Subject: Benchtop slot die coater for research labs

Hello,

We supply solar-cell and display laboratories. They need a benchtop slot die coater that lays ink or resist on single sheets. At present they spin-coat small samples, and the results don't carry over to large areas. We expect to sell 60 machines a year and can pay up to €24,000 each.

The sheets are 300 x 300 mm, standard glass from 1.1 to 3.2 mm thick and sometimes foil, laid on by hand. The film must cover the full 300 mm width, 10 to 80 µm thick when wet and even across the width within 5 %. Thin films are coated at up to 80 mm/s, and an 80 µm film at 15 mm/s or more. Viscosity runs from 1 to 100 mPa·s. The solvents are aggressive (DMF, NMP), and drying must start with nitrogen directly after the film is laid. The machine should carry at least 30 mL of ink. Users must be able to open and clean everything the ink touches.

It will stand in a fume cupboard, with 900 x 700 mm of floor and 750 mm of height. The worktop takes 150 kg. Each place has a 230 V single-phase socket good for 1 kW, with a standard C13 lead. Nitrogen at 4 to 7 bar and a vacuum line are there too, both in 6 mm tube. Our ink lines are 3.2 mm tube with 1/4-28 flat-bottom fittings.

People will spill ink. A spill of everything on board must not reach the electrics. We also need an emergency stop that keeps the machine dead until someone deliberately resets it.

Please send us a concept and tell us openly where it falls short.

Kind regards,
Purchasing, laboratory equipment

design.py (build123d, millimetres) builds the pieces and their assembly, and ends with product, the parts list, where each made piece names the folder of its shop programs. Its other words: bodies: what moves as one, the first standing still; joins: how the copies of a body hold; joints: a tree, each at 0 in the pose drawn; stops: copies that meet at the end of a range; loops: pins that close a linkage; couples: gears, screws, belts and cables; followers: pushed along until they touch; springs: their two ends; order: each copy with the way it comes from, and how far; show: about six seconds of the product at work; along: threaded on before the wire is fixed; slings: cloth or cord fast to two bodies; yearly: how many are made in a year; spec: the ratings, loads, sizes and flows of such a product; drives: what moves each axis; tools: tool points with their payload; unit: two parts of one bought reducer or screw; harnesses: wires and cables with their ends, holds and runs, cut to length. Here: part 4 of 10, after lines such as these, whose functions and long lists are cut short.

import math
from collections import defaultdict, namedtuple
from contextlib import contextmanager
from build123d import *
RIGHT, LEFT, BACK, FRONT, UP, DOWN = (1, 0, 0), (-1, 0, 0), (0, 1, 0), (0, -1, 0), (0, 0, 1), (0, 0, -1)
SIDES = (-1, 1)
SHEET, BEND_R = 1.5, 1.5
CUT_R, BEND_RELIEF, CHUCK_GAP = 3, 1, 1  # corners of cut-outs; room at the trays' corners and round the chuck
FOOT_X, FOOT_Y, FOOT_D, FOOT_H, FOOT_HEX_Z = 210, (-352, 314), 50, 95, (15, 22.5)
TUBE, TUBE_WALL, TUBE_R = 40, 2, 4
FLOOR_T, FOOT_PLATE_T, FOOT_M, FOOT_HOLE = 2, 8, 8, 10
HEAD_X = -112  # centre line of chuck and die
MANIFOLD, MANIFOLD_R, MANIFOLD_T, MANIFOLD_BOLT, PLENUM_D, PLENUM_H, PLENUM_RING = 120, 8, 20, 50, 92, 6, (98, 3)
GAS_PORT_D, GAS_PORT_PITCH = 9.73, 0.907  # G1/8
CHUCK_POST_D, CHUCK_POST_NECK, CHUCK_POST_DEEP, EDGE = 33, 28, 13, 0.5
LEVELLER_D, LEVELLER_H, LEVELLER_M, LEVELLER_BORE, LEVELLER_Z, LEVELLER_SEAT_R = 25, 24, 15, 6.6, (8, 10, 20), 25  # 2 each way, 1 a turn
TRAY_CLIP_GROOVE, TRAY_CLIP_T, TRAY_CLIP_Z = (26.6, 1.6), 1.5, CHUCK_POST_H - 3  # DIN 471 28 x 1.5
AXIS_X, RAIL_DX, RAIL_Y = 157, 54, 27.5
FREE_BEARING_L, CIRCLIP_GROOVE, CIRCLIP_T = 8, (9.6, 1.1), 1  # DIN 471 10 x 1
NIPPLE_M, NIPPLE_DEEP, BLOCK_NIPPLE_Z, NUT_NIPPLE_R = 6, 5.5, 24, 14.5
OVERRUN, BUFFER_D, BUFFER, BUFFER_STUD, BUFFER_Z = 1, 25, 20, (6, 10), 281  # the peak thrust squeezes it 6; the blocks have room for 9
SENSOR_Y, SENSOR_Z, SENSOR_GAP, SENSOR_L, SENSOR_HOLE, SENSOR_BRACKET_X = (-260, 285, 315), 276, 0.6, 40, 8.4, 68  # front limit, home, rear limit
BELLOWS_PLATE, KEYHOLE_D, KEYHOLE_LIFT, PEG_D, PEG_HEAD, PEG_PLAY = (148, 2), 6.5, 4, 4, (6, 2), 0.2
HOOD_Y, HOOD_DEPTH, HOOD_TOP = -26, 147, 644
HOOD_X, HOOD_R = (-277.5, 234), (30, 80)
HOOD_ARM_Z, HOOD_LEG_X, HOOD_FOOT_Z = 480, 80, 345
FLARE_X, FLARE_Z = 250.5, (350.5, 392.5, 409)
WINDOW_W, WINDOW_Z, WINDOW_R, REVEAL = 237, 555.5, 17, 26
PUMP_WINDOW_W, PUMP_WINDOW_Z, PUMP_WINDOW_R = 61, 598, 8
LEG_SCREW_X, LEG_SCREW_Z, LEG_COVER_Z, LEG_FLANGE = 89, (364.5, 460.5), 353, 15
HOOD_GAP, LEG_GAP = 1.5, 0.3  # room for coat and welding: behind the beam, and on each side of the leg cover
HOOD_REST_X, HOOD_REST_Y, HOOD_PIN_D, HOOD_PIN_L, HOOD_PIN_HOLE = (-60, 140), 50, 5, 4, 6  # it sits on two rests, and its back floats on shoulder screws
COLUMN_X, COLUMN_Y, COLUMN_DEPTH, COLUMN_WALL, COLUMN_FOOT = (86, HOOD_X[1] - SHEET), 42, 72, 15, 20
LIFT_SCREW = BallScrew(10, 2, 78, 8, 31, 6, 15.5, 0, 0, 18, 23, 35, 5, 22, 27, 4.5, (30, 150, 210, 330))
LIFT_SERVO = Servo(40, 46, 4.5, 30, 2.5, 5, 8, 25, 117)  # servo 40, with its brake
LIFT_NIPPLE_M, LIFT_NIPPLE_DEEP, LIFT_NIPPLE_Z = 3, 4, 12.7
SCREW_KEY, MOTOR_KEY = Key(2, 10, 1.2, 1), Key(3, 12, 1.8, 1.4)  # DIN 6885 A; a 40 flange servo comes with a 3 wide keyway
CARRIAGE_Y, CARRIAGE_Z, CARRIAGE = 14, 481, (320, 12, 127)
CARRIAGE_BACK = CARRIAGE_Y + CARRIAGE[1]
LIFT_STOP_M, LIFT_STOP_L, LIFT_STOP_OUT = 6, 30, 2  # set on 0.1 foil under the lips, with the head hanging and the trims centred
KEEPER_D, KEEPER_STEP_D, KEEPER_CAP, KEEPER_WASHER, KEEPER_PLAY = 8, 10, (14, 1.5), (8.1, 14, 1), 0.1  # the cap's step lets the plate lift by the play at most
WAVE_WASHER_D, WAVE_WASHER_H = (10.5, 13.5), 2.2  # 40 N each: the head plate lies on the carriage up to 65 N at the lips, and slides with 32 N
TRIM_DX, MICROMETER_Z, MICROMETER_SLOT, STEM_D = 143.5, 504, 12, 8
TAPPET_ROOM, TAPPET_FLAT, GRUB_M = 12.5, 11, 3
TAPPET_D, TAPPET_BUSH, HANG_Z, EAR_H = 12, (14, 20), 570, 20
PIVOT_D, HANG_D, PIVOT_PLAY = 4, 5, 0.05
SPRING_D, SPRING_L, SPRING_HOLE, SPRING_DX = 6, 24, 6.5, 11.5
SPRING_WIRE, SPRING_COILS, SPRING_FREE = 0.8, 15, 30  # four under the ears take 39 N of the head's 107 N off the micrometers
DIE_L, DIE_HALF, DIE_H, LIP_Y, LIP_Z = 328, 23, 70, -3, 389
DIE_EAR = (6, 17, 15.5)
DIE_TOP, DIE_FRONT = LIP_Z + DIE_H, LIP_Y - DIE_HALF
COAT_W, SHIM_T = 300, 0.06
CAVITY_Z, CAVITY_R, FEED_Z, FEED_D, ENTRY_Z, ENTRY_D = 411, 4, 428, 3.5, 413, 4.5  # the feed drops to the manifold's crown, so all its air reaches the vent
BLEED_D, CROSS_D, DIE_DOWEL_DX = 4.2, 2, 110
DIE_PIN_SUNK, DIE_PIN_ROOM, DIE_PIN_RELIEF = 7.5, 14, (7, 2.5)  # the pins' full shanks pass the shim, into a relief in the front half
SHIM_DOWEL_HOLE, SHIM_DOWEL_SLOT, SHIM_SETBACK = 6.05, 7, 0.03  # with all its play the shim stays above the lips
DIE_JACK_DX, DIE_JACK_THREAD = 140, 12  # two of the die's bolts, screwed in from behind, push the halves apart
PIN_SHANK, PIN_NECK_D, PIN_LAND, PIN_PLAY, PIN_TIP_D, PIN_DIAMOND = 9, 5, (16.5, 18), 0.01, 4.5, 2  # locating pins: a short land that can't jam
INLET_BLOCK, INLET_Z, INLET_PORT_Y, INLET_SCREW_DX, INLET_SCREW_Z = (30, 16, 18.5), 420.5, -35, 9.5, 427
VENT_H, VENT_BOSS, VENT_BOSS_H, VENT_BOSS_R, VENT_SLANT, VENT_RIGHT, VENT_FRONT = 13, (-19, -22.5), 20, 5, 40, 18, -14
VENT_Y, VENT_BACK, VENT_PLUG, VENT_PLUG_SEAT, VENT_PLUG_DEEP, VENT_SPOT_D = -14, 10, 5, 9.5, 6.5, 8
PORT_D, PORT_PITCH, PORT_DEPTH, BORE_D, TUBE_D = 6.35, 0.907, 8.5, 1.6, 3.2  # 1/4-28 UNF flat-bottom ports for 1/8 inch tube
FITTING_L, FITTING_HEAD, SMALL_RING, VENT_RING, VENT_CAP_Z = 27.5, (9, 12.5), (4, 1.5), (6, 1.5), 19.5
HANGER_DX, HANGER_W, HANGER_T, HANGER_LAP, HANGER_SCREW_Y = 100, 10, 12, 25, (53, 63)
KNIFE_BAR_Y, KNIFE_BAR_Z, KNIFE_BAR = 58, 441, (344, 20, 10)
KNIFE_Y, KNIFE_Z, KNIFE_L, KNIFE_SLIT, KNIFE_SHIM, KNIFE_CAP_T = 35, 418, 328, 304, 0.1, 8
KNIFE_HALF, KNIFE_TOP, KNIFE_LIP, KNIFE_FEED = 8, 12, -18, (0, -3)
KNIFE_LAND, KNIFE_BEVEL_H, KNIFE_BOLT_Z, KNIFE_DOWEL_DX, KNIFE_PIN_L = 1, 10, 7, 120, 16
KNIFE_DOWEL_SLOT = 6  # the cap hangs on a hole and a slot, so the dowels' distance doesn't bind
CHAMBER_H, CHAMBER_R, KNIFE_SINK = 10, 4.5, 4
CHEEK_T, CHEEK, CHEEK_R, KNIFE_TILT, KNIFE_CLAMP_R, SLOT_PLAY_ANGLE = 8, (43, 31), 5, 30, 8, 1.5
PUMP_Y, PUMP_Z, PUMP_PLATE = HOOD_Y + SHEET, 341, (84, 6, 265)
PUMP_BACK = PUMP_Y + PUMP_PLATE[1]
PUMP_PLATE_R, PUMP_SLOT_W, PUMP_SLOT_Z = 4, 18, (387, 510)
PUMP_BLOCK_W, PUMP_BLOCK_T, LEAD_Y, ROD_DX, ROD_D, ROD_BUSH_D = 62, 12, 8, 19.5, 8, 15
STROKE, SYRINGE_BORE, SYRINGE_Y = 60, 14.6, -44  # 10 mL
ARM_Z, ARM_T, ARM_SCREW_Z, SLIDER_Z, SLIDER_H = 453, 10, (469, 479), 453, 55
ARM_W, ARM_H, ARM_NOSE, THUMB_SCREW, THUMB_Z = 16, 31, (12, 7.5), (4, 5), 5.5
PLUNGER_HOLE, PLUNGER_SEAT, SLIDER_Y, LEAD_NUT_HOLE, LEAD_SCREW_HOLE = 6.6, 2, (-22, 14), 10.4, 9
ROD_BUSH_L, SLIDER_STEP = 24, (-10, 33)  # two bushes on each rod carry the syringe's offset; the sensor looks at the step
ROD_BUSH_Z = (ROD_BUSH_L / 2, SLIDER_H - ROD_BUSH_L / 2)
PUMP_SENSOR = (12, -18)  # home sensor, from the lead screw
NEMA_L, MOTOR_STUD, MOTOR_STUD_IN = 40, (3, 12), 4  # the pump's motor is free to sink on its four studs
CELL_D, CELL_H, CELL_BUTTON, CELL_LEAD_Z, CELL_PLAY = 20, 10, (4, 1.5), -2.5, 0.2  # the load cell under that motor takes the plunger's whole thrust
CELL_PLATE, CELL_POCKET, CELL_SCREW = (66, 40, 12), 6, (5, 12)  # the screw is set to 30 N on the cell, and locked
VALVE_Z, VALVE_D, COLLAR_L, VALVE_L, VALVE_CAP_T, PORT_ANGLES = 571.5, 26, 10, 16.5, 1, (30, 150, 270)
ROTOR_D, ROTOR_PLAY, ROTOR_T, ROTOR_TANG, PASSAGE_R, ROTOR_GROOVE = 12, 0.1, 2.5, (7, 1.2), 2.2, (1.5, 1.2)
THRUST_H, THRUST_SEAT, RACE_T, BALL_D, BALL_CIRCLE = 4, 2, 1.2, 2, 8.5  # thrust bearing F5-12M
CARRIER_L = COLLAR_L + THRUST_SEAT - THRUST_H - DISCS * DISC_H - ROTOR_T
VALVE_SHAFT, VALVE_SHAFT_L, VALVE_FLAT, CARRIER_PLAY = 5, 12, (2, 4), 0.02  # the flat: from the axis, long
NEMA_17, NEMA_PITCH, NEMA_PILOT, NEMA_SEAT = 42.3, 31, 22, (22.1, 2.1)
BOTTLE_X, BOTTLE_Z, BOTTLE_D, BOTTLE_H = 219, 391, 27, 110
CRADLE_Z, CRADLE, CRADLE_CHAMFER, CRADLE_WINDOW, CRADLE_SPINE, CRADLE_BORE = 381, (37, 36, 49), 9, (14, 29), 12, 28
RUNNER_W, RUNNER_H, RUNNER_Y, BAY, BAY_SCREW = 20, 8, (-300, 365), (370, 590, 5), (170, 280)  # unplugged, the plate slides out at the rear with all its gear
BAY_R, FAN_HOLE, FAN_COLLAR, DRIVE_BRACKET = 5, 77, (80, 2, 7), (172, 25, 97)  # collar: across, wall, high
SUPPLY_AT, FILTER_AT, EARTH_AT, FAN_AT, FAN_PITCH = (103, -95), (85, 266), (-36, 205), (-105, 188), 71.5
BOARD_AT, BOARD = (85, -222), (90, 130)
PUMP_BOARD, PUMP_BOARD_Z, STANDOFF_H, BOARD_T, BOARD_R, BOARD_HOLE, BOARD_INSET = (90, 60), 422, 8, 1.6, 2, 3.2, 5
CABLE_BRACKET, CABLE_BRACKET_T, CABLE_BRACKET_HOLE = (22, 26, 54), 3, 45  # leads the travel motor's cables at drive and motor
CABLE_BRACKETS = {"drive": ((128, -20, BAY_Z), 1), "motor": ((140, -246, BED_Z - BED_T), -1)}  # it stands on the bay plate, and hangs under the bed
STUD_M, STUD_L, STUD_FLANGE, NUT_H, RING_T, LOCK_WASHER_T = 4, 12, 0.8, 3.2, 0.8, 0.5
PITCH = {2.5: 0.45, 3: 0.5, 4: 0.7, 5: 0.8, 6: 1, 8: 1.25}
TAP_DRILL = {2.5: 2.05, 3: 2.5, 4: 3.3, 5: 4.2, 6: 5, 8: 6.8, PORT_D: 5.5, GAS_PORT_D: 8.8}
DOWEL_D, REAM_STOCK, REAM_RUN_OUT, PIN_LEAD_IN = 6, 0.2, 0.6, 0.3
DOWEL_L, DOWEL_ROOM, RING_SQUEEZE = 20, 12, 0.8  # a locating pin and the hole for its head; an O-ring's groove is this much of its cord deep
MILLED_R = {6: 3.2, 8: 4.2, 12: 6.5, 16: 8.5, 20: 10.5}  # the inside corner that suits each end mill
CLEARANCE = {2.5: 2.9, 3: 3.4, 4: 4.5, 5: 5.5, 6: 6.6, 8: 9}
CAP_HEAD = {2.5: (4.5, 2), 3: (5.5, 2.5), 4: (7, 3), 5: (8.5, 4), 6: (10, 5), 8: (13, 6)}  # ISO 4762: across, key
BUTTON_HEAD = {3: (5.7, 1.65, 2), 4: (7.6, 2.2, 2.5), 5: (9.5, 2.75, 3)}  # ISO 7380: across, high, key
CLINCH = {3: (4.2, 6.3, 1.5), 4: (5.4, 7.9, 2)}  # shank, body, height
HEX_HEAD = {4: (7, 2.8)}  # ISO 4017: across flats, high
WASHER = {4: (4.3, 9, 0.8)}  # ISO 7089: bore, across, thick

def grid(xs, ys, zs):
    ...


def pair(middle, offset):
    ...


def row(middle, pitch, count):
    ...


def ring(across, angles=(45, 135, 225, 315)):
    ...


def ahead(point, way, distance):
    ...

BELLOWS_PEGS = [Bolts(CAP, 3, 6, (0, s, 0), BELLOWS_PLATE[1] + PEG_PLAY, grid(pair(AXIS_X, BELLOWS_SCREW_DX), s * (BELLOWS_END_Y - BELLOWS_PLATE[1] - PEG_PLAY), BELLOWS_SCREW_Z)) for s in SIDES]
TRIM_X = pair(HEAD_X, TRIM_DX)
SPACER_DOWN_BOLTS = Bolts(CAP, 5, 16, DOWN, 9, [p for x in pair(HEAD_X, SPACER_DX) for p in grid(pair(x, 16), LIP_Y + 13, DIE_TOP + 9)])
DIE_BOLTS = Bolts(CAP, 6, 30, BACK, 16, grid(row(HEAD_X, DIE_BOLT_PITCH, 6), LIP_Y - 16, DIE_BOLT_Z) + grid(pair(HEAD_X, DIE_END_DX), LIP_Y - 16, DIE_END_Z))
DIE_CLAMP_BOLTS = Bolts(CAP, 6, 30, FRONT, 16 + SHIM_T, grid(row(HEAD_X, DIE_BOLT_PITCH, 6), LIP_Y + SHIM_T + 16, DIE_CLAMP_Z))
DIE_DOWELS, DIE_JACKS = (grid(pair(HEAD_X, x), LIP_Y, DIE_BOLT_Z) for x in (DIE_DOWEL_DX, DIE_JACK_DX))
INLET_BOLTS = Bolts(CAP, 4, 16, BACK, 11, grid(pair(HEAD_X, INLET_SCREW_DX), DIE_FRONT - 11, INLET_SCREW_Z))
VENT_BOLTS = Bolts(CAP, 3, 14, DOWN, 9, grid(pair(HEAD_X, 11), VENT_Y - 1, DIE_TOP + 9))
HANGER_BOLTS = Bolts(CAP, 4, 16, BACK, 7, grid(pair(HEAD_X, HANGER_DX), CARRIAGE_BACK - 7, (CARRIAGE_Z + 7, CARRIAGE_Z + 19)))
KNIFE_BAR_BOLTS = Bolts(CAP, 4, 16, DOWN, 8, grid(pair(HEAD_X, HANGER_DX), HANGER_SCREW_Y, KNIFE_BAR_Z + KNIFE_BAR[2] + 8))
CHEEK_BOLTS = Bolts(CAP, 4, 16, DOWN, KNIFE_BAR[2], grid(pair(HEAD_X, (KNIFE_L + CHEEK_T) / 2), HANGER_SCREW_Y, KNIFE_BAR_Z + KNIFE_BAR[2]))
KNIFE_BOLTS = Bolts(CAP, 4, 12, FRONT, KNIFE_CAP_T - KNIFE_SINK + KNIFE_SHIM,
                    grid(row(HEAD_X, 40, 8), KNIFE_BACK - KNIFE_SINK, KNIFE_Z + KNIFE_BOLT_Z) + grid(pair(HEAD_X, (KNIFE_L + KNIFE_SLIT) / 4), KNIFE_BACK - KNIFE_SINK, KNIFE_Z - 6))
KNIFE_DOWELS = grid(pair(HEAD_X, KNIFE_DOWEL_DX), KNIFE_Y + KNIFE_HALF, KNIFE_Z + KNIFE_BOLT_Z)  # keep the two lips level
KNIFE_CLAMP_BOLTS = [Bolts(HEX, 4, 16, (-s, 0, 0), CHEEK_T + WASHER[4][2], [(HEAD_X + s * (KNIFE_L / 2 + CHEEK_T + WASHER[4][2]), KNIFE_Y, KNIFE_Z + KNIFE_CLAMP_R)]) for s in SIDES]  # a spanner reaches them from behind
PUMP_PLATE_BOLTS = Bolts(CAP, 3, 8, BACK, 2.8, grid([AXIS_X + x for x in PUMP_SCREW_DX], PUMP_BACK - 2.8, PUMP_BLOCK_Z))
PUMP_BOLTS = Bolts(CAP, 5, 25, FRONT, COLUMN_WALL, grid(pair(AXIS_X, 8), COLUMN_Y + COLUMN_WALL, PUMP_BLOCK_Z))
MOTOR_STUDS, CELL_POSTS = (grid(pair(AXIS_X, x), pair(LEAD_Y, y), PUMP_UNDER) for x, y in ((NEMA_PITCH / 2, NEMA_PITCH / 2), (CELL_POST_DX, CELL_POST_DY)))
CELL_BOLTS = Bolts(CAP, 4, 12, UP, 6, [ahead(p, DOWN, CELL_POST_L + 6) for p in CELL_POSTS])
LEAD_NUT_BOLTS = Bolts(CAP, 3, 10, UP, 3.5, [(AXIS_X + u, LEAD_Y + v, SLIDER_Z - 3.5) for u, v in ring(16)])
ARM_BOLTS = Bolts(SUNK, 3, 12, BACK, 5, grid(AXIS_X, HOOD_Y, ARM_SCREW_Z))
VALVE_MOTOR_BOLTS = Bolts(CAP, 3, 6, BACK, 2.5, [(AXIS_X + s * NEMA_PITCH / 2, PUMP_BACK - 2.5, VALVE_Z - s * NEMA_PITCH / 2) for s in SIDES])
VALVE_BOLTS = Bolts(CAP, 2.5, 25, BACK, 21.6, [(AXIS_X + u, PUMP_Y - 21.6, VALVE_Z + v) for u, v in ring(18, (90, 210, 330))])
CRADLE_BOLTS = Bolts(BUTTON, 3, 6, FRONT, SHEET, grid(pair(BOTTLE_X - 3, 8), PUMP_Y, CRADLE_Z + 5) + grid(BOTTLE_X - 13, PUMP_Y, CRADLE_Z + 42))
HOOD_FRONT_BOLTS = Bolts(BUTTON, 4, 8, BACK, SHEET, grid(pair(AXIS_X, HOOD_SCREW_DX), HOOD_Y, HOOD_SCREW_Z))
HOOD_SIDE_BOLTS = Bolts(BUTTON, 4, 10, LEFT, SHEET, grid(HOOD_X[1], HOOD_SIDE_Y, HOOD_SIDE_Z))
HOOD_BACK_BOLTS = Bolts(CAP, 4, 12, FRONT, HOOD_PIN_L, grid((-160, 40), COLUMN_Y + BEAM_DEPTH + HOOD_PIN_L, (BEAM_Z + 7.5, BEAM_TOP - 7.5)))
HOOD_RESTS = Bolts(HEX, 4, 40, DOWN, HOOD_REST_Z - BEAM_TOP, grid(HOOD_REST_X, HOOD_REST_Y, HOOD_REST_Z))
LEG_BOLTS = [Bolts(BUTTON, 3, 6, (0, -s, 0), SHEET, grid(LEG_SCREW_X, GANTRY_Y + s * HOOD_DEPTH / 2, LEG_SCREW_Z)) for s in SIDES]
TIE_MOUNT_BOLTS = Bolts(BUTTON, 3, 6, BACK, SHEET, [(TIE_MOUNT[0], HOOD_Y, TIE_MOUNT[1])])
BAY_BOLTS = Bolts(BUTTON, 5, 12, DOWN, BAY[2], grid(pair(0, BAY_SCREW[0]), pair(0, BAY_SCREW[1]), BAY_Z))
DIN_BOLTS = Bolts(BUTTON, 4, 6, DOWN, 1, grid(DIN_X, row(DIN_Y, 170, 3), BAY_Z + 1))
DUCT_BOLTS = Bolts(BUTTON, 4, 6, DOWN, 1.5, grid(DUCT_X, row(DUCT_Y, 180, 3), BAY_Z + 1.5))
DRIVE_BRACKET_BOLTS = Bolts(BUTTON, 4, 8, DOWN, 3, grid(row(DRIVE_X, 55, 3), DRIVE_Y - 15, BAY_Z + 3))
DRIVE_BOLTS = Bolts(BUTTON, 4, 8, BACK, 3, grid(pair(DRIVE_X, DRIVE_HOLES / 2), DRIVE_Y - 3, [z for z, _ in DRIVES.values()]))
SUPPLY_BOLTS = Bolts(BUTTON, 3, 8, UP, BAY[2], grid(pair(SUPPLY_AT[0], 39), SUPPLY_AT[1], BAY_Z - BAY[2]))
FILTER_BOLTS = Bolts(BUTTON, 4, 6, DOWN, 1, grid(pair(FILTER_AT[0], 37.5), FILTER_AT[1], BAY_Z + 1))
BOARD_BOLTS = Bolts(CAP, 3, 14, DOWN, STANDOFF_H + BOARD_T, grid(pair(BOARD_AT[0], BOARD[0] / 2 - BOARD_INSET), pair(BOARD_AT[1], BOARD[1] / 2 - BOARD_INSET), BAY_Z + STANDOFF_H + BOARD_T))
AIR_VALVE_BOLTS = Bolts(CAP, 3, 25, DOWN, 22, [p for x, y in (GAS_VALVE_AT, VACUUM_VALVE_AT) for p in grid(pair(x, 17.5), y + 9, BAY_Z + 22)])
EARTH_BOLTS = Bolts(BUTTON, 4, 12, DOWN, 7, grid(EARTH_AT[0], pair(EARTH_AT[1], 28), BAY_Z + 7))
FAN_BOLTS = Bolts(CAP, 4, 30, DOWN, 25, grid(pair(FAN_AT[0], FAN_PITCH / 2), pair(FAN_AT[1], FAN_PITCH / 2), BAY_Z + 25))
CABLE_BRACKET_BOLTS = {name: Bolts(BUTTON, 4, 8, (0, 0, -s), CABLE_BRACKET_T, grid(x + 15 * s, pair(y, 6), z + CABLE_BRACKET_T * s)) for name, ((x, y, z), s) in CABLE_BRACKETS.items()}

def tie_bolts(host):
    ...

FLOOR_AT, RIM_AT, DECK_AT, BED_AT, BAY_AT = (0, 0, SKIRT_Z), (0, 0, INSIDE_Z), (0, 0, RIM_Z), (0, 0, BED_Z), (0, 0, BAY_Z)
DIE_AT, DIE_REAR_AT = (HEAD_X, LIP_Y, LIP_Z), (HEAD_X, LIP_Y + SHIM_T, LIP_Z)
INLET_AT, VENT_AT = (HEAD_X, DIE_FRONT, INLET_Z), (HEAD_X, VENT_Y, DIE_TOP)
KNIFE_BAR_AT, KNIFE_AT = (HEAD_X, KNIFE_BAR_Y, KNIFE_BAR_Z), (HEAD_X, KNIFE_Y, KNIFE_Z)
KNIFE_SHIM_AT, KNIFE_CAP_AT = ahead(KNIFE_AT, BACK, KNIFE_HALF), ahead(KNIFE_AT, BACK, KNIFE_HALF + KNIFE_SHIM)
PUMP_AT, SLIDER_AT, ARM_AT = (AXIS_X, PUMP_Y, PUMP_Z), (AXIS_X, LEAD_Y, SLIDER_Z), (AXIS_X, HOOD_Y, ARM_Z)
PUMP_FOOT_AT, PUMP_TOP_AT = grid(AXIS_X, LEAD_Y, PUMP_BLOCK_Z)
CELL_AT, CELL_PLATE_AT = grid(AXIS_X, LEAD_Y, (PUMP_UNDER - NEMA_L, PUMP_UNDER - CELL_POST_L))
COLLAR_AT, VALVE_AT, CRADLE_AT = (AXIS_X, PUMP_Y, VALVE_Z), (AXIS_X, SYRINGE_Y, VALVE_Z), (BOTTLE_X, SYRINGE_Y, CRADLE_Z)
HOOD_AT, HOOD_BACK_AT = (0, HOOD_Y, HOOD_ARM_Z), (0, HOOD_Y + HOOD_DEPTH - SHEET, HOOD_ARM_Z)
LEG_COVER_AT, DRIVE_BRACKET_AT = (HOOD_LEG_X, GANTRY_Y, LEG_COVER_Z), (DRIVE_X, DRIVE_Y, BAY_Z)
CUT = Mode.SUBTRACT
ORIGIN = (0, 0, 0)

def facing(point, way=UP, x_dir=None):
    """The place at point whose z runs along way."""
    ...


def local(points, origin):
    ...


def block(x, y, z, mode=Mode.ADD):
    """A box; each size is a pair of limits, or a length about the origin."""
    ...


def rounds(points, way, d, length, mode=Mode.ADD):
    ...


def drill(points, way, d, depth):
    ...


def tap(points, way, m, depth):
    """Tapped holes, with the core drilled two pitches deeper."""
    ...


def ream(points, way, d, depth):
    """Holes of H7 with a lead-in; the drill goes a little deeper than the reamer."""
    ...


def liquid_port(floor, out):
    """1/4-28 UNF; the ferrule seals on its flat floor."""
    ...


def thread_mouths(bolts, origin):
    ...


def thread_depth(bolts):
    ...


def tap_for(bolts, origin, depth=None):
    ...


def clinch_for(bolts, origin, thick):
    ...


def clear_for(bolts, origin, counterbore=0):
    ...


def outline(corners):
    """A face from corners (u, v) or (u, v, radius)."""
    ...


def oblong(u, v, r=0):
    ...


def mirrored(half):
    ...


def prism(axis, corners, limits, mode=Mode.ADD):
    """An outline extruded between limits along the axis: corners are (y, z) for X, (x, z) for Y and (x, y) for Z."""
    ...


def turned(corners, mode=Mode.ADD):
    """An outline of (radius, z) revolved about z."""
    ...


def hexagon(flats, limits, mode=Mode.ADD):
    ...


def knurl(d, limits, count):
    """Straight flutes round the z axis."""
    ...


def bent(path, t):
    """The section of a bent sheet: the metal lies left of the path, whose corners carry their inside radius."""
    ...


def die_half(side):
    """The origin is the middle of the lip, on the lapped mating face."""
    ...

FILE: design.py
def make_die_front():
    level, run = CAVITY_Z - LIP_Z, COAT_W - 2 * CAVITY_R
    with BuildPart() as die:
        die_half(-1)
        block(DIE_L + 2 * DIE_EAR[0], (-DIE_HALF, DIE_EAR[1] - DIE_HALF), (DIE_H - DIE_EAR[2], DIE_H))  # ears for the cleaning stand
        with BuildSketch(Plane.XY.offset(level)) as cavity:  # half-round manifold
            SlotCenterToCenter(run, 2 * CAVITY_R)
            split(bisect_by=Plane.XZ)
        revolve(cavity.sketch, Axis((0, 0, level), RIGHT), mode=CUT)
        drill([(0, -DIE_HALF, FEED_Z - LIP_Z)], BACK, FEED_D, VENT_Y - DIE_FRONT)
        drill([(0, VENT_Y - LIP_Y, DIE_H)], DOWN, BLEED_D, DIE_TOP - ENTRY_Z)
        drill([(0, 0, ENTRY_Z - LIP_Z)], FRONT, ENTRY_D, LIP_Y - VENT_Y + ENTRY_D / 2)
        clear_for(DIE_BOLTS, DIE_AT, DIE_HALF - DIE_BOLTS.grip)
        for bolts in (DIE_CLAMP_BOLTS, INLET_BOLTS, VENT_BOLTS):
            tap_for(bolts, DIE_AT)
        pins, relief = local(DIE_DOWELS, DIE_AT), DIE_PIN_RELIEF[1]
        drill(pins, FRONT, *DIE_PIN_RELIEF)
        ream([ahead(p, FRONT, relief) for p in pins], FRONT, DOWEL_D, DIE_PIN_ROOM - relief)
    return die.part


def make_die_rear():
    with BuildPart() as die:
        die_half(1)
        tap_for(DIE_BOLTS, DIE_AT)
        clear_for(DIE_CLAMP_BOLTS, DIE_REAR_AT, DIE_HALF - DIE_BOLTS.grip)
        tap_for(SPACER_DOWN_BOLTS, DIE_REAR_AT)
        jacks = local(DIE_JACKS, DIE_AT)
        drill(jacks, BACK, DIE_BOLTS.m, DIE_JACK_THREAD)  # tapped through
        drill([ahead(p, BACK, DIE_JACK_THREAD) for p in jacks], BACK, CLEARANCE[DIE_BOLTS.m], DIE_HALF)
        ream(local(DIE_DOWELS, DIE_AT), BACK, DOWEL_D, DIE_PIN_SUNK)
    return die.part


def make_die_shim():
    """Hangs on the shanks of the die's two pins, by a hole and a slot."""
    (hole, (x, _, z)), r = local(DIE_DOWELS, DIE_AT), SHIM_DOWEL_HOLE / 2
    with BuildPart() as shim:
        block(DIE_L, (0, SHIM_T), (SHIM_SETBACK, DIE_H))
        prism("Y", oblong(COAT_W, 2 * (CAVITY_Z - LIP_Z + CAVITY_R), CAVITY_R), (0, SHIM_T), CUT)
        drill(local(DIE_BOLTS.seats + DIE_JACKS, DIE_AT) + thread_mouths(DIE_CLAMP_BOLTS, DIE_AT), BACK, CLEARANCE[DIE_BOLTS.m], DIE_HALF)
        drill([hole], BACK, SHIM_DOWEL_HOLE, SHIM_T)
        prism("Y", oblong(pair(x, SHIM_DOWEL_SLOT / 2), pair(z, r), r), (0, SHIM_T), CUT)
    return shim.part


def ring_seat(point, way):
    drill([point], way, SMALL_RING[0] + 2 * SMALL_RING[1], RING_SQUEEZE * SMALL_RING[1])


def make_inlet_block():
    wide, deep, high = INLET_BLOCK
    port, level = (0, INLET_PORT_Y - DIE_FRONT, high), FEED_Z - INLET_Z
    with BuildPart() as inlet:
        block(wide, (-deep, 0), (0, high))
        liquid_port(ahead(port, DOWN, PORT_DEPTH), UP)
        drill([port], DOWN, BORE_D, high - level)
        drill([(0, 0, level)], FRONT, CROSS_D, CROSS_D / 2 - port[1])
        ring_seat((0, 0, level), FRONT)
        clear_for(INLET_BOLTS, INLET_AT, deep - INLET_BOLTS.grip)
    return inlet.part


VENT_RUN = math.hypot(*VENT_BOSS)
VENT_WAY = (VENT_BOSS[0] / VENT_RUN, VENT_BOSS[1] / VENT_RUN, 0)


def make_vent_block():
    (x, y), r, slant = VENT_BOSS, VENT_BOSS_R, math.radians(VENT_SLANT)
    tip = y - r / math.tan(math.pi / 4 - slant / 2)
    root = x - r + (VENT_FRONT - tip) / math.tan(slant)
    with BuildPart() as vent:
        prism("Z", [(VENT_RIGHT, VENT_BACK), (x - r, VENT_BACK), (x - r, tip, r), (root, VENT_FRONT, MILLED_R[12]), (VENT_RIGHT, VENT_FRONT)], (0, VENT_H))
        rounds([(x, y, VENT_H)], UP, 2 * r, VENT_BOSS_H - VENT_H)
        liquid_port((x, y, VENT_BOSS_H - PORT_DEPTH), UP)
        drill([(x, y, VENT_BOSS_H)], DOWN, CROSS_D, VENT_BOSS_H - VENT_H / 2)
        drill([ORIGIN], UP, CROSS_D, VENT_H / 2)
        seat = ahead((0, 0, VENT_H / 2), VENT_WAY, -VENT_PLUG_SEAT)
        drill([seat], ahead(ORIGIN, VENT_WAY, -1), VENT_SPOT_D, VENT_BACK)  # spot face
        drill([seat], VENT_WAY, TAP_DRILL[VENT_PLUG], VENT_PLUG_SEAT + VENT_RUN + 1.5)  # cross drilling, plugged
        drill([seat], VENT_WAY, VENT_PLUG, VENT_PLUG_DEEP)
        ring_seat(ORIGIN, UP)
        clear_for(VENT_BOLTS, VENT_AT, VENT_H - VENT_BOLTS.grip)
    return vent.part


# ================================================================ air knife
def make_knife_hanger():
    at = (HEAD_X + HANGER_DX, CARRIAGE_BACK, KNIFE_BAR_Z + KNIFE_BAR[2])
    reach, high = KNIFE_BAR_Y + KNIFE_BAR[1] / 2 - at[1], CARRIAGE_Z + HANGER_LAP - at[2]
    with BuildPart() as hanger:
        prism("X", [(0, 0), (reach, 0), (reach, KNIFE_BAR_BOLTS.grip), (HANGER_T, KNIFE_BAR_BOLTS.grip, MILLED_R[12]), (HANGER_T, high), (0, high)], HANGER_W)
        tap_for(HANGER_BOLTS, at, HANGER_T)
        clear_for(KNIFE_BAR_BOLTS, at)
    return hanger.part


def make_knife_bar():
    with BuildPart() as bar:
        block(KNIFE_BAR[0], KNIFE_BAR[1], (0, KNIFE_BAR[2]))
        tap_for(KNIFE_BAR_BOLTS, KNIFE_BAR_AT)
        clear_for(CHEEK_BOLTS, KNIFE_BAR_AT)
    return bar.part


def make_knife_cheek():
    wide, high = CHEEK
    half, pivot = KNIFE_BAR[1] / 2, (-CHEEK_T / 2, KNIFE_Y - KNIFE_BAR_Y, KNIFE_Z - KNIFE_BAR_Z)
    with BuildPart() as cheek:
        prism("X", [(half - wide, 0), (half - wide, -high, CHEEK_R), (half, -high, CHEEK_R), (half, 0)], CHEEK_T)
        drill([pivot], RIGHT, PIVOT_D + PIVOT_PLAY, CHEEK_T)
        with BuildSketch(Plane.YZ):  # the slot's ends stop the knife
            with BuildLine(mode=Mode.PRIVATE):
                arc = CenterArc(pivot[1:], KNIFE_CLAMP_R, 90 + SLOT_PLAY_ANGLE, KNIFE_TILT - 2 * SLOT_PLAY_ANGLE)
            SlotArc(arc, CLEARANCE[4])
        extrude(amount=CHEEK_T / 2, both=True, mode=CUT)
        tap_for(CHEEK_BOLTS, ahead(KNIFE_BAR_AT, RIGHT, (KNIFE_L + CHEEK_T) / 2))
    return cheek.part


def make_air_knife_body():
    with BuildPart() as body:
        prism("X", [(KNIFE_HALF, KNIFE_LIP), (KNIFE_HALF, KNIFE_TOP), (-KNIFE_HALF, KNIFE_TOP), (-KNIFE_HALF, KNIFE_LIP + KNIFE_BEVEL_H), (KNIFE_HALF - KNIFE_LAND, KNIFE_LIP)], KNIFE_L)
        prism("Y", oblong(KNIFE_SLIT, pair(KNIFE_FEED[1], CHAMBER_H / 2), CHAMBER_R), (0, KNIFE_HALF), CUT)
        for side in SIDES:
            ream([(side * KNIFE_L / 2, 0, 0)], (-side, 0, 0), PIVOT_D, KNIFE_PIN_L / 2)  # pivot pins
        ream(local(KNIFE_DOWELS, KNIFE_AT), FRONT, PIVOT_D, KNIFE_PIN_L / 2)
        for bolts in (KNIFE_BOLTS, *KNIFE_CLAMP_BOLTS):
            tap_for(bolts, KNIFE_AT)
    return body.part


def make_air_knife_shim():
    with BuildPart() as shim:
        block(KNIFE_L, (0, KNIFE_SHIM), (KNIFE_LIP, KNIFE_TOP))
        prism("Y", oblong(KNIFE_SLIT, (2 * KNIFE_LIP, KNIFE_FEED[1] + CHAMBER_H / 2), CHAMBER_R), (0, KNIFE_SHIM), CUT)
        clear_for(KNIFE_BOLTS, KNIFE_SHIM_AT)
        drill(local(KNIFE_DOWELS, KNIFE_SHIM_AT), BACK, CLEARANCE[PIVOT_D], KNIFE_SHIM)
    return shim.part


def make_air_knife_cap():
    (hole, (x, _, z)), r = local(KNIFE_DOWELS, KNIFE_SHIM_AT), (PIVOT_D + PIVOT_PLAY) / 2
    with BuildPart() as cap:
        prism("X", [(0, KNIFE_LIP), (KNIFE_LAND, KNIFE_LIP), (KNIFE_CAP_T, KNIFE_LIP + KNIFE_CAP_T - KNIFE_LAND), (KNIFE_CAP_T, KNIFE_TOP), (0, KNIFE_TOP)], KNIFE_L)
        drill([(KNIFE_FEED[0], 0, KNIFE_FEED[1])], BACK, GAS_PORT_D, KNIFE_CAP_T)  # G1/8 port
        clear_for(KNIFE_BOLTS, KNIFE_CAP_AT, KNIFE_SINK)
        ream([ahead(hole, BACK, KNIFE_CAP_T)], FRONT, PIVOT_D, KNIFE_CAP_T)
        prism("Y", oblong(pair(x, KNIFE_DOWEL_SLOT / 2), pair(z, r), r), (0, KNIFE_CAP_T), CUT)
    return cap.part


# ================================================================ syringe pump and bottle
def make_pump_plate():
    wide, thick, high = PUMP_PLATE
    valve = (0, thick, VALVE_Z - PUMP_Z)
    with BuildPart() as plate:
        prism("Y", oblong(wide, (0, high), PUMP_PLATE_R), (0, thick))
        prism("Y", oblong(PUMP_SLOT_W, [z - PUMP_Z for z in PUMP_SLOT_Z], MILLED_R[6]), (0, thick), CUT)
        drill([valve], FRONT, *NEMA_SEAT)  # NEMA 17 mount
        drill([valve], FRONT, VALVE_SHAFT + 1, thick)
        drill([ahead(valve, FRONT, thick)], BACK, ROTOR_D + 2 * ROTOR_PLAY, THRUST_SEAT)  # the standing race finds its own centre
        for bolts in (PUMP_PLATE_BOLTS, VALVE_MOTOR_BOLTS):
            clear_for(bolts, PUMP_AT, thick - bolts.grip)
        tap_for(VALVE_BOLTS, PUMP_AT)
        tap_for(HOOD_FRONT_BOLTS, PUMP_AT)
    return plate.part


def pump_block(at, side):
    block(PUMP_BLOCK_W, (PUMP_BACK - LEAD_Y, COLUMN_Y - LEAD_Y), PUMP_BLOCK_T)
    ream(grid(pair(0, ROD_DX), 0, side * PUMP_BLOCK_T / 2), (0, 0, -side), ROD_D, PUMP_BLOCK_T / 2)
    tap_for(PUMP_PLATE_BOLTS, at)
    tap_for(PUMP_BOLTS, at)


def make_pump_foot_block():
    with BuildPart() as foot:
        pump_block(PUMP_FOOT_AT, 1)
        drill([(0, 0, -PUMP_BLOCK_T / 2)], UP, NEMA_SEAT[0], PUMP_BLOCK_T)  # NEMA 17 mount
        drill(local(MOTOR_STUDS, PUMP_FOOT_AT), UP, CLEARANCE[MOTOR_STUD[0]], PUMP_BLOCK_T)
        tap(local(CELL_POSTS, PUMP_FOOT_AT), UP, CELL_BOLTS.m, thread_depth(CELL_BOLTS))
    return foot.part


def make_cell_plate():
    """Hangs under the pump's motor; the load cell lies in its pocket, with its button on the setting screw."""
    wide, deep, thick = CELL_PLATE
    with BuildPart() as plate:
        prism("Z", oblong(wide, deep, CUT_R), (-thick, 0))
        drill([ORIGIN], DOWN, CELL_D + CELL_PLAY, CELL_POCKET)
        drill([ORIGIN], DOWN, CELL_SCREW[0], thick)  # tapped through
        clear_for(CELL_BOLTS, CELL_PLATE_AT, thick - CELL_BOLTS.grip)
    return plate.part


def make_pump_top_block():
    with BuildPart() as top:
        pump_block(PUMP_TOP_AT, -1)
        drill([(0, 0, -PUMP_BLOCK_T / 2)], UP, LEAD_SCREW_HOLE, PUMP_BLOCK_T)
        drill([(*PUMP_SENSOR, -PUMP_BLOCK_T / 2)], UP, SENSOR_HOLE, PUMP_BLOCK_T)
    return top.part


def make_pump_slider():
    half = [(ARM_W / 2, HOOD_Y + ARM_BOLTS.grip - LEAD_Y), (ARM_W / 2, SLIDER_Y[0], MILLED_R[12]), *[(PUMP_BLOCK_W / 2, y, 2) for y in SLIDER_Y]]
    with BuildPart() as slider:
        prism("Z", mirrored(half), (0, SLIDER_H))
        block(PUMP_BLOCK_W, (HOOD_Y - LEAD_Y, SLIDER_STEP[0]), (SLIDER_STEP[1], SLIDER_H), CUT)
        ream(grid(pair(0, ROD_DX), 0, SLIDER_H), DOWN, ROD_BUSH_D, SLIDER_H)  # bush seats LM8
        for side in SIDES:
            drill(grid(side * ROD_DX, 0, ROD_BUSH_Z), (side, 0, 0), GRUB_M, PUMP_BLOCK_W)  # set screws on the bushes
        drill([ORIGIN], UP, LEAD_NUT_HOLE, SLIDER_H)
        tap_for(LEAD_NUT_BOLTS, SLIDER_AT)
        tap_for(ARM_BOLTS, SLIDER_AT)
    return slider.part


def make_plunger_arm():
    rod, (nose, beyond) = SYRINGE_Y - HOOD_Y, ARM_NOSE
    with BuildPart() as arm:
        block(ARM_W, (0, ARM_BOLTS.grip), (0, ARM_H))
        prism("Z", mirrored([(nose / 2, rod - beyond, CUT_R), (ARM_W / 2, 0)]), (0, ARM_T))
        drill([(0, rod, PLUNGER_SEAT)], UP, PLUNGER_HOLE, ARM_T)
        drill([(0, rod - beyond, THUMB_Z)], BACK, THUMB_SCREW[0], beyond)  # tapped for the thumb screw
        clear_for(ARM_BOLTS, ARM_AT)
    return arm.part


PORT_WAYS = [(u, 0, v) for u, v in ring(2, PORT_ANGLES)]  # bottle, die, syringe
PORT_FLOOR = VALVE_D / 2 - PORT_DEPTH
VALVE_BACK = PUMP_Y - COLLAR_L - SYRINGE_Y


def make_valve_collar():
    with BuildPart() as collar:
        rounds([ORIGIN], FRONT, VALVE_D, COLLAR_L)
        drill([ORIGIN], FRONT, ROTOR_D, COLLAR_L)
        clear_for(VALVE_BOLTS, COLLAR_AT)
    return collar.part


def make_valve_body():
    """A passage leads from each port to the lapped back, on which the rotor turns."""
    with BuildPart() as body:
        rounds([(0, VALVE_BACK, 0)], FRONT, VALVE_D, VALVE_L)
        for way in PORT_WAYS:
            liquid_port(ahead(ORIGIN, way, PORT_FLOOR), way)
            drill([ahead(ORIGIN, way, PASSAGE_R)], way, ROTOR_GROOVE[0], PORT_FLOOR)
            drill([ahead((0, VALVE_BACK, 0), way, PASSAGE_R)], FRONT, BORE_D, VALVE_BACK + 1)
        clear_for(VALVE_BOLTS, VALVE_AT, VALVE_L + COLLAR_L - VALVE_BOLTS.grip)
    return body.part


def make_valve_rotor():
    """The groove in its face joins the syringe to the die as drawn, and to the bottle a third of a turn on."""
    (wide, deep), (tang, high) = ROTOR_GROOVE, ROTOR_TANG
    with BuildPart() as rotor:
        rounds([(0, 0, -high)], UP, ROTOR_D - ROTOR_PLAY, high + ROTOR_T)
        for side in SIDES:
            block((side * (tang / 2 - CARRIER_PLAY), side * ROTOR_D), ROTOR_D, (-high, 0), CUT)
        with BuildSketch(Plane.XY.offset(ROTOR_T)):
            with BuildLine(mode=Mode.PRIVATE):
                arc = CenterArc((0, 0), PASSAGE_R, PORT_ANGLES[1], PORT_ANGLES[2] - PORT_ANGLES[1])
            SlotArc(arc, wide)
        extrude(amount=-deep, mode=CUT)
    return rotor.part


def d_hole(r, flat):
    """The corners of a round with one flat."""
    half = math.sqrt(r**2 - flat**2)
    return mirrored([(half, flat), (r, r * (r - half) / flat, r), (r, -r, r)])


CARRIER_HOLE = d_hole(VALVE_SHAFT / 2 + CARRIER_PLAY, VALVE_FLAT[0] + CARRIER_PLAY)


def make_rotor_carrier():
    """Slides on the flat of the motor's shaft, and turns the rotor by its tang."""
    tang, high = ROTOR_TANG
    with BuildPart() as carrier:
        rounds([ORIGIN], DOWN, ROTOR_D - 2 * ROTOR_PLAY, CARRIER_L)
        block(tang, ROTOR_D, (-high, 0), CUT)
        prism("Z", CARRIER_HOLE, (-CARRIER_L, 0), CUT)
    return carrier.part


def make_valve_cap():
    with BuildPart() as cap:
        rounds([ORIGIN], UP, VALVE_D - 0.5, VALVE_CAP_T)
    return cap.part


def make_bottle_cradle():
    (wide, deep, high), c = CRADLE, CRADLE_CHAMFER
    half = [(wide / 2 - c, -deep / 2), (wide / 2, c - deep / 2), (wide / 2, deep / 2)]
    with BuildPart() as cradle:
        prism("Z", mirrored(half), (0, high))
        drill([(0, 0, BOTTLE_Z - CRADLE_Z)], UP, CRADLE_BORE, high)
        block(wide, (-deep / 2, deep / 2 - CRADLE_SPINE), CRADLE_WINDOW, CUT)  # shows the level
        tap_for(CRADLE_BOLTS, CRADLE_AT)
    return cradle.part


# ================================================================ hood
def hood_line(less=0):
    """Its outside from the flare over the top to the end of the arm, with the radii made smaller by less."""
    (left, right), (small, large), tight = HOOD_X, HOOD_R, BEND_R + SHEET - less
    line = [(FLARE_X, FLARE_Z[0]), (FLARE_X, FLARE_Z[1], tight), (right, FLARE_Z[2], BEND_R), (right, HOOD_TOP, large - less), (left, HOOD_TOP, small - less), (left, HOOD_ARM_Z)]
    return [(c[0], c[1] - HOOD_ARM_Z, *c[2:]) for c in line]


def hood_face():
    foot, step = HOOD_FOOT_Z - HOOD_ARM_Z, HOOD_X[1] - 1
    prism("Y", hood_line() + [(HOOD_LEG_X, 0, 2), (HOOD_LEG_X, foot), (step, foot), (step, FLARE_Z[0] - HOOD_ARM_Z)], (0, SHEET))


def make_hood_front():
    with BuildPart() as face:
        hood_face()
        prism("Y", oblong(pair(HEAD_X, WINDOW_W / 2), (-2 * WINDOW_R, WINDOW_Z - HOOD_ARM_Z), WINDOW_R), (0, SHEET), CUT)
        prism("Y", oblong(pair(AXIS_X, PUMP_WINDOW_W / 2), (-HOOD_ARM_Z, PUMP_WINDOW_Z - HOOD_ARM_Z), PUMP_WINDOW_R), (0, SHEET), CUT)
        for x in TRIM_X:
            r = MICROMETER_SLOT / 2
            prism("Y", oblong(pair(x, r), (-2 * r, MICROMETER_Z + r - HOOD_ARM_Z), r), (0, SHEET), CUT)
        for bolts in (HOOD_FRONT_BOLTS, LEG_BOLTS[0], TIE_MOUNT_BOLTS, CRADLE_BOLTS):
            clear_for(bolts, HOOD_AT)
    return face.part


def make_hood_back():
    with BuildPart() as face:
        hood_face()
        drill(local(HOOD_BACK_BOLTS.seats, HOOD_BACK_AT), FRONT, HOOD_PIN_HOLE, HOOD_PIN_L)
        clear_for(LEG_BOLTS[1], HOOD_BACK_AT)
    return face.part


def make_hood_wrap():
    with BuildPart() as wrap:
        prism("Y", bent(hood_line(SHEET), SHEET), (SHEET, HOOD_DEPTH - SHEET))
        clear_for(HOOD_SIDE_BOLTS, HOOD_AT)
    return wrap.part


def make_hood_reveal():
    half, high = WINDOW_W / 2, WINDOW_Z - HOOD_ARM_Z
    with BuildPart() as reveal:
        prism("Y", bent([(-half, 0), (-half, high, WINDOW_R), (half, high, WINDOW_R), (half, 0)], SHEET), (SHEET, REVEAL))
    return reveal.part


def make_leg_cover():
    half = HOOD_DEPTH / 2 - SHEET - LEG_GAP
    with BuildPart() as cover:
        prism("Z", bent([(LEG_FLANGE, half), (0, half, BEND_R), (0, -half, BEND_R), (LEG_FLANGE, -half)], SHEET), (0, HOOD_ARM_Z - 1 - LEG_COVER_Z))
        drill(local(LEG_BOLTS[0].seats, LEG_COVER_AT), BACK, CLINCH[3][0], HOOD_DEPTH)
    return cover.part


# ================================================================ electrical bay
def make_bay_plate():
    with BuildPart() as plate:
        prism("Z", oblong(BAY[0], BAY[1], BAY_R), (-BAY[2], 0))
        drill([(*FAN_AT, 0)], DOWN, FAN_HOLE, BAY[2])
        clear_for(BAY_BOLTS, BAY_AT)
        clear_for(SUPPLY_BOLTS, BAY_AT)
        for bolts in (DIN_BOLTS, DUCT_BOLTS, DRIVE_BRACKET_BOLTS, FILTER_BOLTS, BOARD_BOLTS, AIR_VALVE_BOLTS, EARTH_BOLTS, FAN_BOLTS, CABLE_BRACKET_BOLTS["drive"], *tie_bolts("Bay plate")):
            tap_for(bolts, BAY_AT, BAY[2])
    return plate.part


def make_drive_bracket():
    (wide, foot, high), t = DRIVE_BRACKET, DRIVE_BRACKET_BOLTS.grip
    with BuildPart() as bracket:
        prism("X", bent([(-foot, 0), (t, 0, t), (t, high)], t), wide)
        clear_for(DRIVE_BRACKET_BOLTS, DRIVE_BRACKET_AT)
        clinch_for(DRIVE_BOLTS, DRIVE_BRACKET_AT, t)
    return bracket.part


def make_cable_bracket():
    (foot, wide, high), t, at = CABLE_BRACKET, CABLE_BRACKET_T, CABLE_BRACKETS["drive"][0]
    with BuildPart() as bracket:
        prism("Y", bent([(0, high), (0, 0, t), (foot, 0)], t), wide)
        clear_for(CABLE_BRACKET_BOLTS["drive"], at)
        clinch_for(*tie_bolts("drive bracket"), at, t)
    return bracket.part


def bare_board(size):
    with BuildPart() as board:
        prism("Z", oblong(*size, BOARD_R), (0, BOARD_T))
        drill(grid(pair(0, size[0] / 2 - BOARD_INSET), pair(0, size[1] / 2 - BOARD_INSET), 0), UP, BOARD_HOLE, BOARD_T)
    return board.part


def make_interface_board():
    return bare_board(BOARD)


def make_pump_board():
    return bare_board(PUMP_BOARD)


# ================================================================ bought: fasteners and seals
def shank(m, length):
    tip = 0.6 * PITCH[m]
    return [(m / 2, 0), (m / 2, tip - length), (m / 2 - tip, -length), (0, -length)]


def make_cap_screw(m, length):
    across, key = CAP_HEAD[m]
    with BuildPart() as screw:
        turned([(0, m), (across / 2 - m / 12, m), (across / 2, 0.9 * m), (across / 2, 0), *shank(m, length)])
        hexagon(key, (0.45 * m, m), CUT)
    return screw.part

def make_button_screw(m, length):
    across, high, key = BUTTON_HEAD[m]
    with BuildPart() as screw:
        turned([(0, high), (0.36 * across, high, 0.9 * high), (across / 2, 0.15 * high), (across / 2, 0), *shank(m, length)])
        hexagon(key, (0.3 * high, high), CUT)
    return screw.part


def make_countersunk_screw(m, length):
    with BuildPart() as screw:
        turned([(0, 0), (1.12 * m, 0), (m / 2, -0.62 * m), *shank(m, length)[1:]])
        hexagon(BUTTON_HEAD[m][2], (-0.44 * m, 0), CUT)
    return screw.part


def make_wafer_screw(m, length):
    with BuildPart() as screw:
        turned([(0, 0.9), (m, 0.9, 0.5), (m, 0), *shank(m, length)])
        hexagon(2, (-1, 0.9), CUT)
    return screw.part


def make_hexagon_screw(m, length):
    flats, high = HEX_HEAD[m]
    with BuildPart() as screw:
        turned([(0, 0), *shank(m, length)])
        hexagon(flats, (0, high))
    return screw.part


def make_set_screw(m, length):
    with BuildPart() as screw:
        turned([(0, 0), *shank(m, length)])
        hexagon(m / 2, (-m / 2, 0), CUT)
    return screw.part


def make_dowel(d, length):
    with BuildPart() as pin:
        rounds([ORIGIN], UP, d, length)
        chamfer(pin.edges().filter_by(GeomType.CIRCLE), d / 10)
    return pin.part


def make_round_pin():
    r, neck, land = DOWEL_D / 2, PIN_NECK_D / 2, (DOWEL_D - PIN_PLAY) / 2
    with BuildPart() as pin:
        turned([(0, 0), (r - EDGE, 0), (r, EDGE), (r, PIN_SHANK), (neck, PIN_SHANK + EDGE), (neck, PIN_LAND[0] - 1), *[(land, z) for z in PIN_LAND], (PIN_TIP_D / 2, DOWEL_L), (0, DOWEL_L)])
    return pin.part


def make_diamond_pin():
    """Its lands stand across the line to the round pin, so an error in the pitch doesn't bind."""
    with BuildPart() as pin:
        add(make_round_pin())
        for side in SIDES:
            flank = [(PIN_DIAMOND / 2, DOWEL_D / 2), (PIN_NECK_D / 2 - 0.1, 0), (PIN_DIAMOND / 2, -DOWEL_D / 2), (DOWEL_D, -DOWEL_D), (DOWEL_D, DOWEL_D)]
            prism("Z", [(side * x, y) for x, y in flank], (PIN_SHANK + 1, DOWEL_L), CUT)
    return pin.part


def keyseat(key, shaft, z, mode=CUT):
    """The key's own shape, in the +x side of a shaft along z."""
    seat = facing((shaft / 2 - key.in_shaft, 0, z), RIGHT, UP)
    extrude(seat * outline(oblong(key.long, key.side, key.side / 2)), amount=key.side, dir=RIGHT, mode=mode)


def parallel_key(key, shaft):
    with BuildPart() as bar:
        keyseat(key, shaft, 0, Mode.ADD)
    return bar.part


def make_screw_key():
    return parallel_key(SCREW_KEY, LIFT_SCREW.end)


def make_motor_key():
    return parallel_key(MOTOR_KEY, LIFT_SERVO.shaft)


def make_clinch_nut(m):
    neck, across, high = CLINCH[m]
    with BuildPart() as nut:
        turned([(m / 2, -0.9), (neck / 2, -0.9), (neck / 2, 0), (across / 2, 0), (across / 2, high), (m / 2, high)])
    return nut.part


def sleeve(bore, across, limits):
    with BuildPart() as part:
        turned(oblong((bore / 2, across / 2), limits))
    return part.part


def thin_nut(bore, flats, high):
    with BuildPart() as nut:
        hexagon(flats, (0, high))
        drill([ORIGIN], UP, bore, high)
    return nut.part


def o_ring(bore, cord):
    with BuildPart() as seal:
        Torus((bore + cord) / 2, cord / 2)
    return seal.part


def make_washer(m):
    bore, across, thick = WASHER[m]
    return sleeve(bore, across, (0, thick))


def circlip(bore, across, thick, lug, eye):
    gap = 1.4
    eyes = grid(pair(0, (lug + gap) / 2 - 0.15), -across / 2, 0)
    with BuildPart() as clip:
        rounds([(0, 0.4, 0)], UP, across, thick)
        rounds(eyes, UP, lug, thick)
        drill([ORIGIN], UP, bore, thick)
        drill(eyes, UP, eye, thick)
        block(gap, (-bore, 0), (0, thick), CUT)
    return clip.part


def make_circlip():
    return circlip(CIRCLIP_GROOVE[0], 12.4, CIRCLIP_T, 3.3, 1.5)


def make_tray_clip():
    return circlip(TRAY_CLIP_GROOVE[0], 31.5, TRAY_CLIP_T, 4.5, 2)


def make_hood_screw():
    r, (_, m, length, _, grip, _) = HOOD_PIN_D / 2, HOOD_BACK_BOLTS
    with BuildPart() as screw:
        turned([(0, 4), (4, 4), (4.5, 3.5), (4.5, 0), (r, 0), (r, -grip), (m / 2, -grip), *shank(m, length)[1:]])
        hexagon(3, (1.5, 4), CUT)
    return screw.part


def make_rest_nut():
    return thin_nut(HOOD_RESTS.m, 7, NUT_H)


def make_stop_nut():
    return thin_nut(LIFT_STOP_M, 10, 3.2)


def make_keeper_washer():
    bore, across, thick = KEEPER_WASHER
    return sleeve(bore, across, (0, thick))


def make_bellows_peg():
    (head, high), (_, m, length, _, grip, _) = PEG_HEAD, BELLOWS_PEGS[0]
    with BuildPart() as peg:
        turned([(0, high), (head / 2, high, 0.5), (head / 2, 0), (PEG_D / 2, 0), (PEG_D / 2, -grip), (m / 2, -grip), *shank(m, length)[1:]])
        hexagon(2, (0.5, high), CUT)
    return peg.part


def make_thumb_screw():
    with BuildPart() as screw:
        turned([(0, 12), (4.3, 12), (5, 11.3), (5, 5), (4, 4), (4, 0), *shank(*THUMB_SCREW)])
        knurl(10, (4, 12), 22)
    return screw.part


def make_wave_washer():
    return sleeve(*WAVE_WASHER_D, (0, WAVE_WASHER_H))  # the room that its waves take


def make_board_spacer():
    return sleeve(3.2, 6, (0, STANDOFF_H))


def make_trim_spring():
    return sleeve(SPRING_D - 2 * SPRING_WIRE, SPRING_D, (0, SPRING_L))  # the room that its coils take


def make_tappet_bush():
    return sleeve(TAPPET_D, TAPPET_BUSH[0], (-TAPPET_BUSH[1], 0))


def grease_nipple(flats, high, lean, root, out):
    """DIN 71412: the head's axis leaves the thread's at the height root."""
    head = [(0, 0), (3, 0), (3, out), (2.45, out + 1.4), (2.45, out + 2.8), (3.25, out + 3.8), (3.25, out + 4.9), (1.6, out + 7.5), (0, out + 7.5)]
    with BuildPart() as nipple:
        turned([(0, 0), *shank(NIPPLE_M, NIPPLE_DEEP)])
        prism("Z", ring(flats / math.cos(math.radians(30)), range(30, 390, 60)), (0, high))
        leaning = Location((0, 0, root), (0, lean, 0))
        revolve(leaning * (Plane.XZ * outline(head)), Axis.Z.located(leaning))
        drill([(0, 0, root)], DOWN, 2.5, root + NIPPLE_DEEP)
    return nipple.part


def make_grease_nipple():
    return grease_nipple(7, 3, 0, 2, 1)


def make_angled_grease_nipple():
    return grease_nipple(9, 8, 45, 4.5, 5)


def make_small_grease_nipple():
    with BuildPart() as nipple:
        turned([(0, 4.5), (1, 4.5), (1.75, 3.5, 0.5), (1.2, 2.5), (1.2, 1), (LIFT_NIPPLE_M / 2, 1), *shank(LIFT_NIPPLE_M, LIFT_NIPPLE_DEEP)[1:]])
        hexagon(4, (0, 2))
        drill([(0, 0, 3)], DOWN, 1.2, 3 + LIFT_NIPPLE_DEEP)
    return nipple.part


def make_tube_plug():
    bore = TUBE - 2 * TUBE_WALL
    with BuildPart() as plug:
        prism("Z", oblong(TUBE, TUBE, TUBE_R), (0, 4))
        prism("Z", oblong(bore - 4, bore - 4, 2), (-14, 0))
        for z in row(-9, 4, 3):
            prism("Z", oblong(bore + 0.08, bore + 0.08, TUBE_R - TUBE_WALL), pair(z, 0.5))
        prism("Z", oblong(bore - 8, bore - 8, 1), (-14, 1), CUT)
    return plug.part


def make_plenum_seal():
    return o_ring(*PLENUM_RING)


def make_port_seal():
    return o_ring(*SMALL_RING)


def make_levelling_foot():
    r = FOOT_D / 2
    with BuildPart() as foot:
        turned([(0, 1.5), (r, 1.5), (r, 8, 1.5), (11, FOOT_HEX_Z[0]), (4, FOOT_HEX_Z[0]), (4, FOOT_H), (0, FOOT_H)])
        hexagon(14, FOOT_HEX_Z)
    return foot.part


def make_foot_pad():
    with BuildPart() as pad:
        rounds([ORIGIN], UP, FOOT_D - 1, 1.5)
    return pad.part


def make_foot_nut():
    return thin_nut(FOOT_M, 13, 4)


def make_buffer():
    with BuildPart() as buffer:
        turned([(0, BUFFER), (BUFFER_D / 2, BUFFER, 1), (BUFFER_D / 2, 0), *shank(*BUFFER_STUD)])
    return buffer.part


def leveller_ring(bore, limits):
    """With four holes for a pin spanner."""
    turned(oblong((bore / 2, LEVELLER_D / 2), limits))
    for way in (RIGHT, BACK, LEFT, FRONT):
        drill([ahead((0, 0, limits[0] + 4), way, LEVELLER_D / 2 - 3)], way, 4, 3)


def leveller_seat(mode):
    with Locations((0, 0, LEVELLER_Z[2] + math.sqrt(LEVELLER_SEAT_R**2 - (LEVELLER_D / 2 - 1) ** 2))):
        Sphere(LEVELLER_SEAT_R, mode=mode)


def make_leveller_base():
    with BuildPart() as base:
        leveller_ring(LEVELLER_M, (0, LEVELLER_Z[0]))
    return base.part
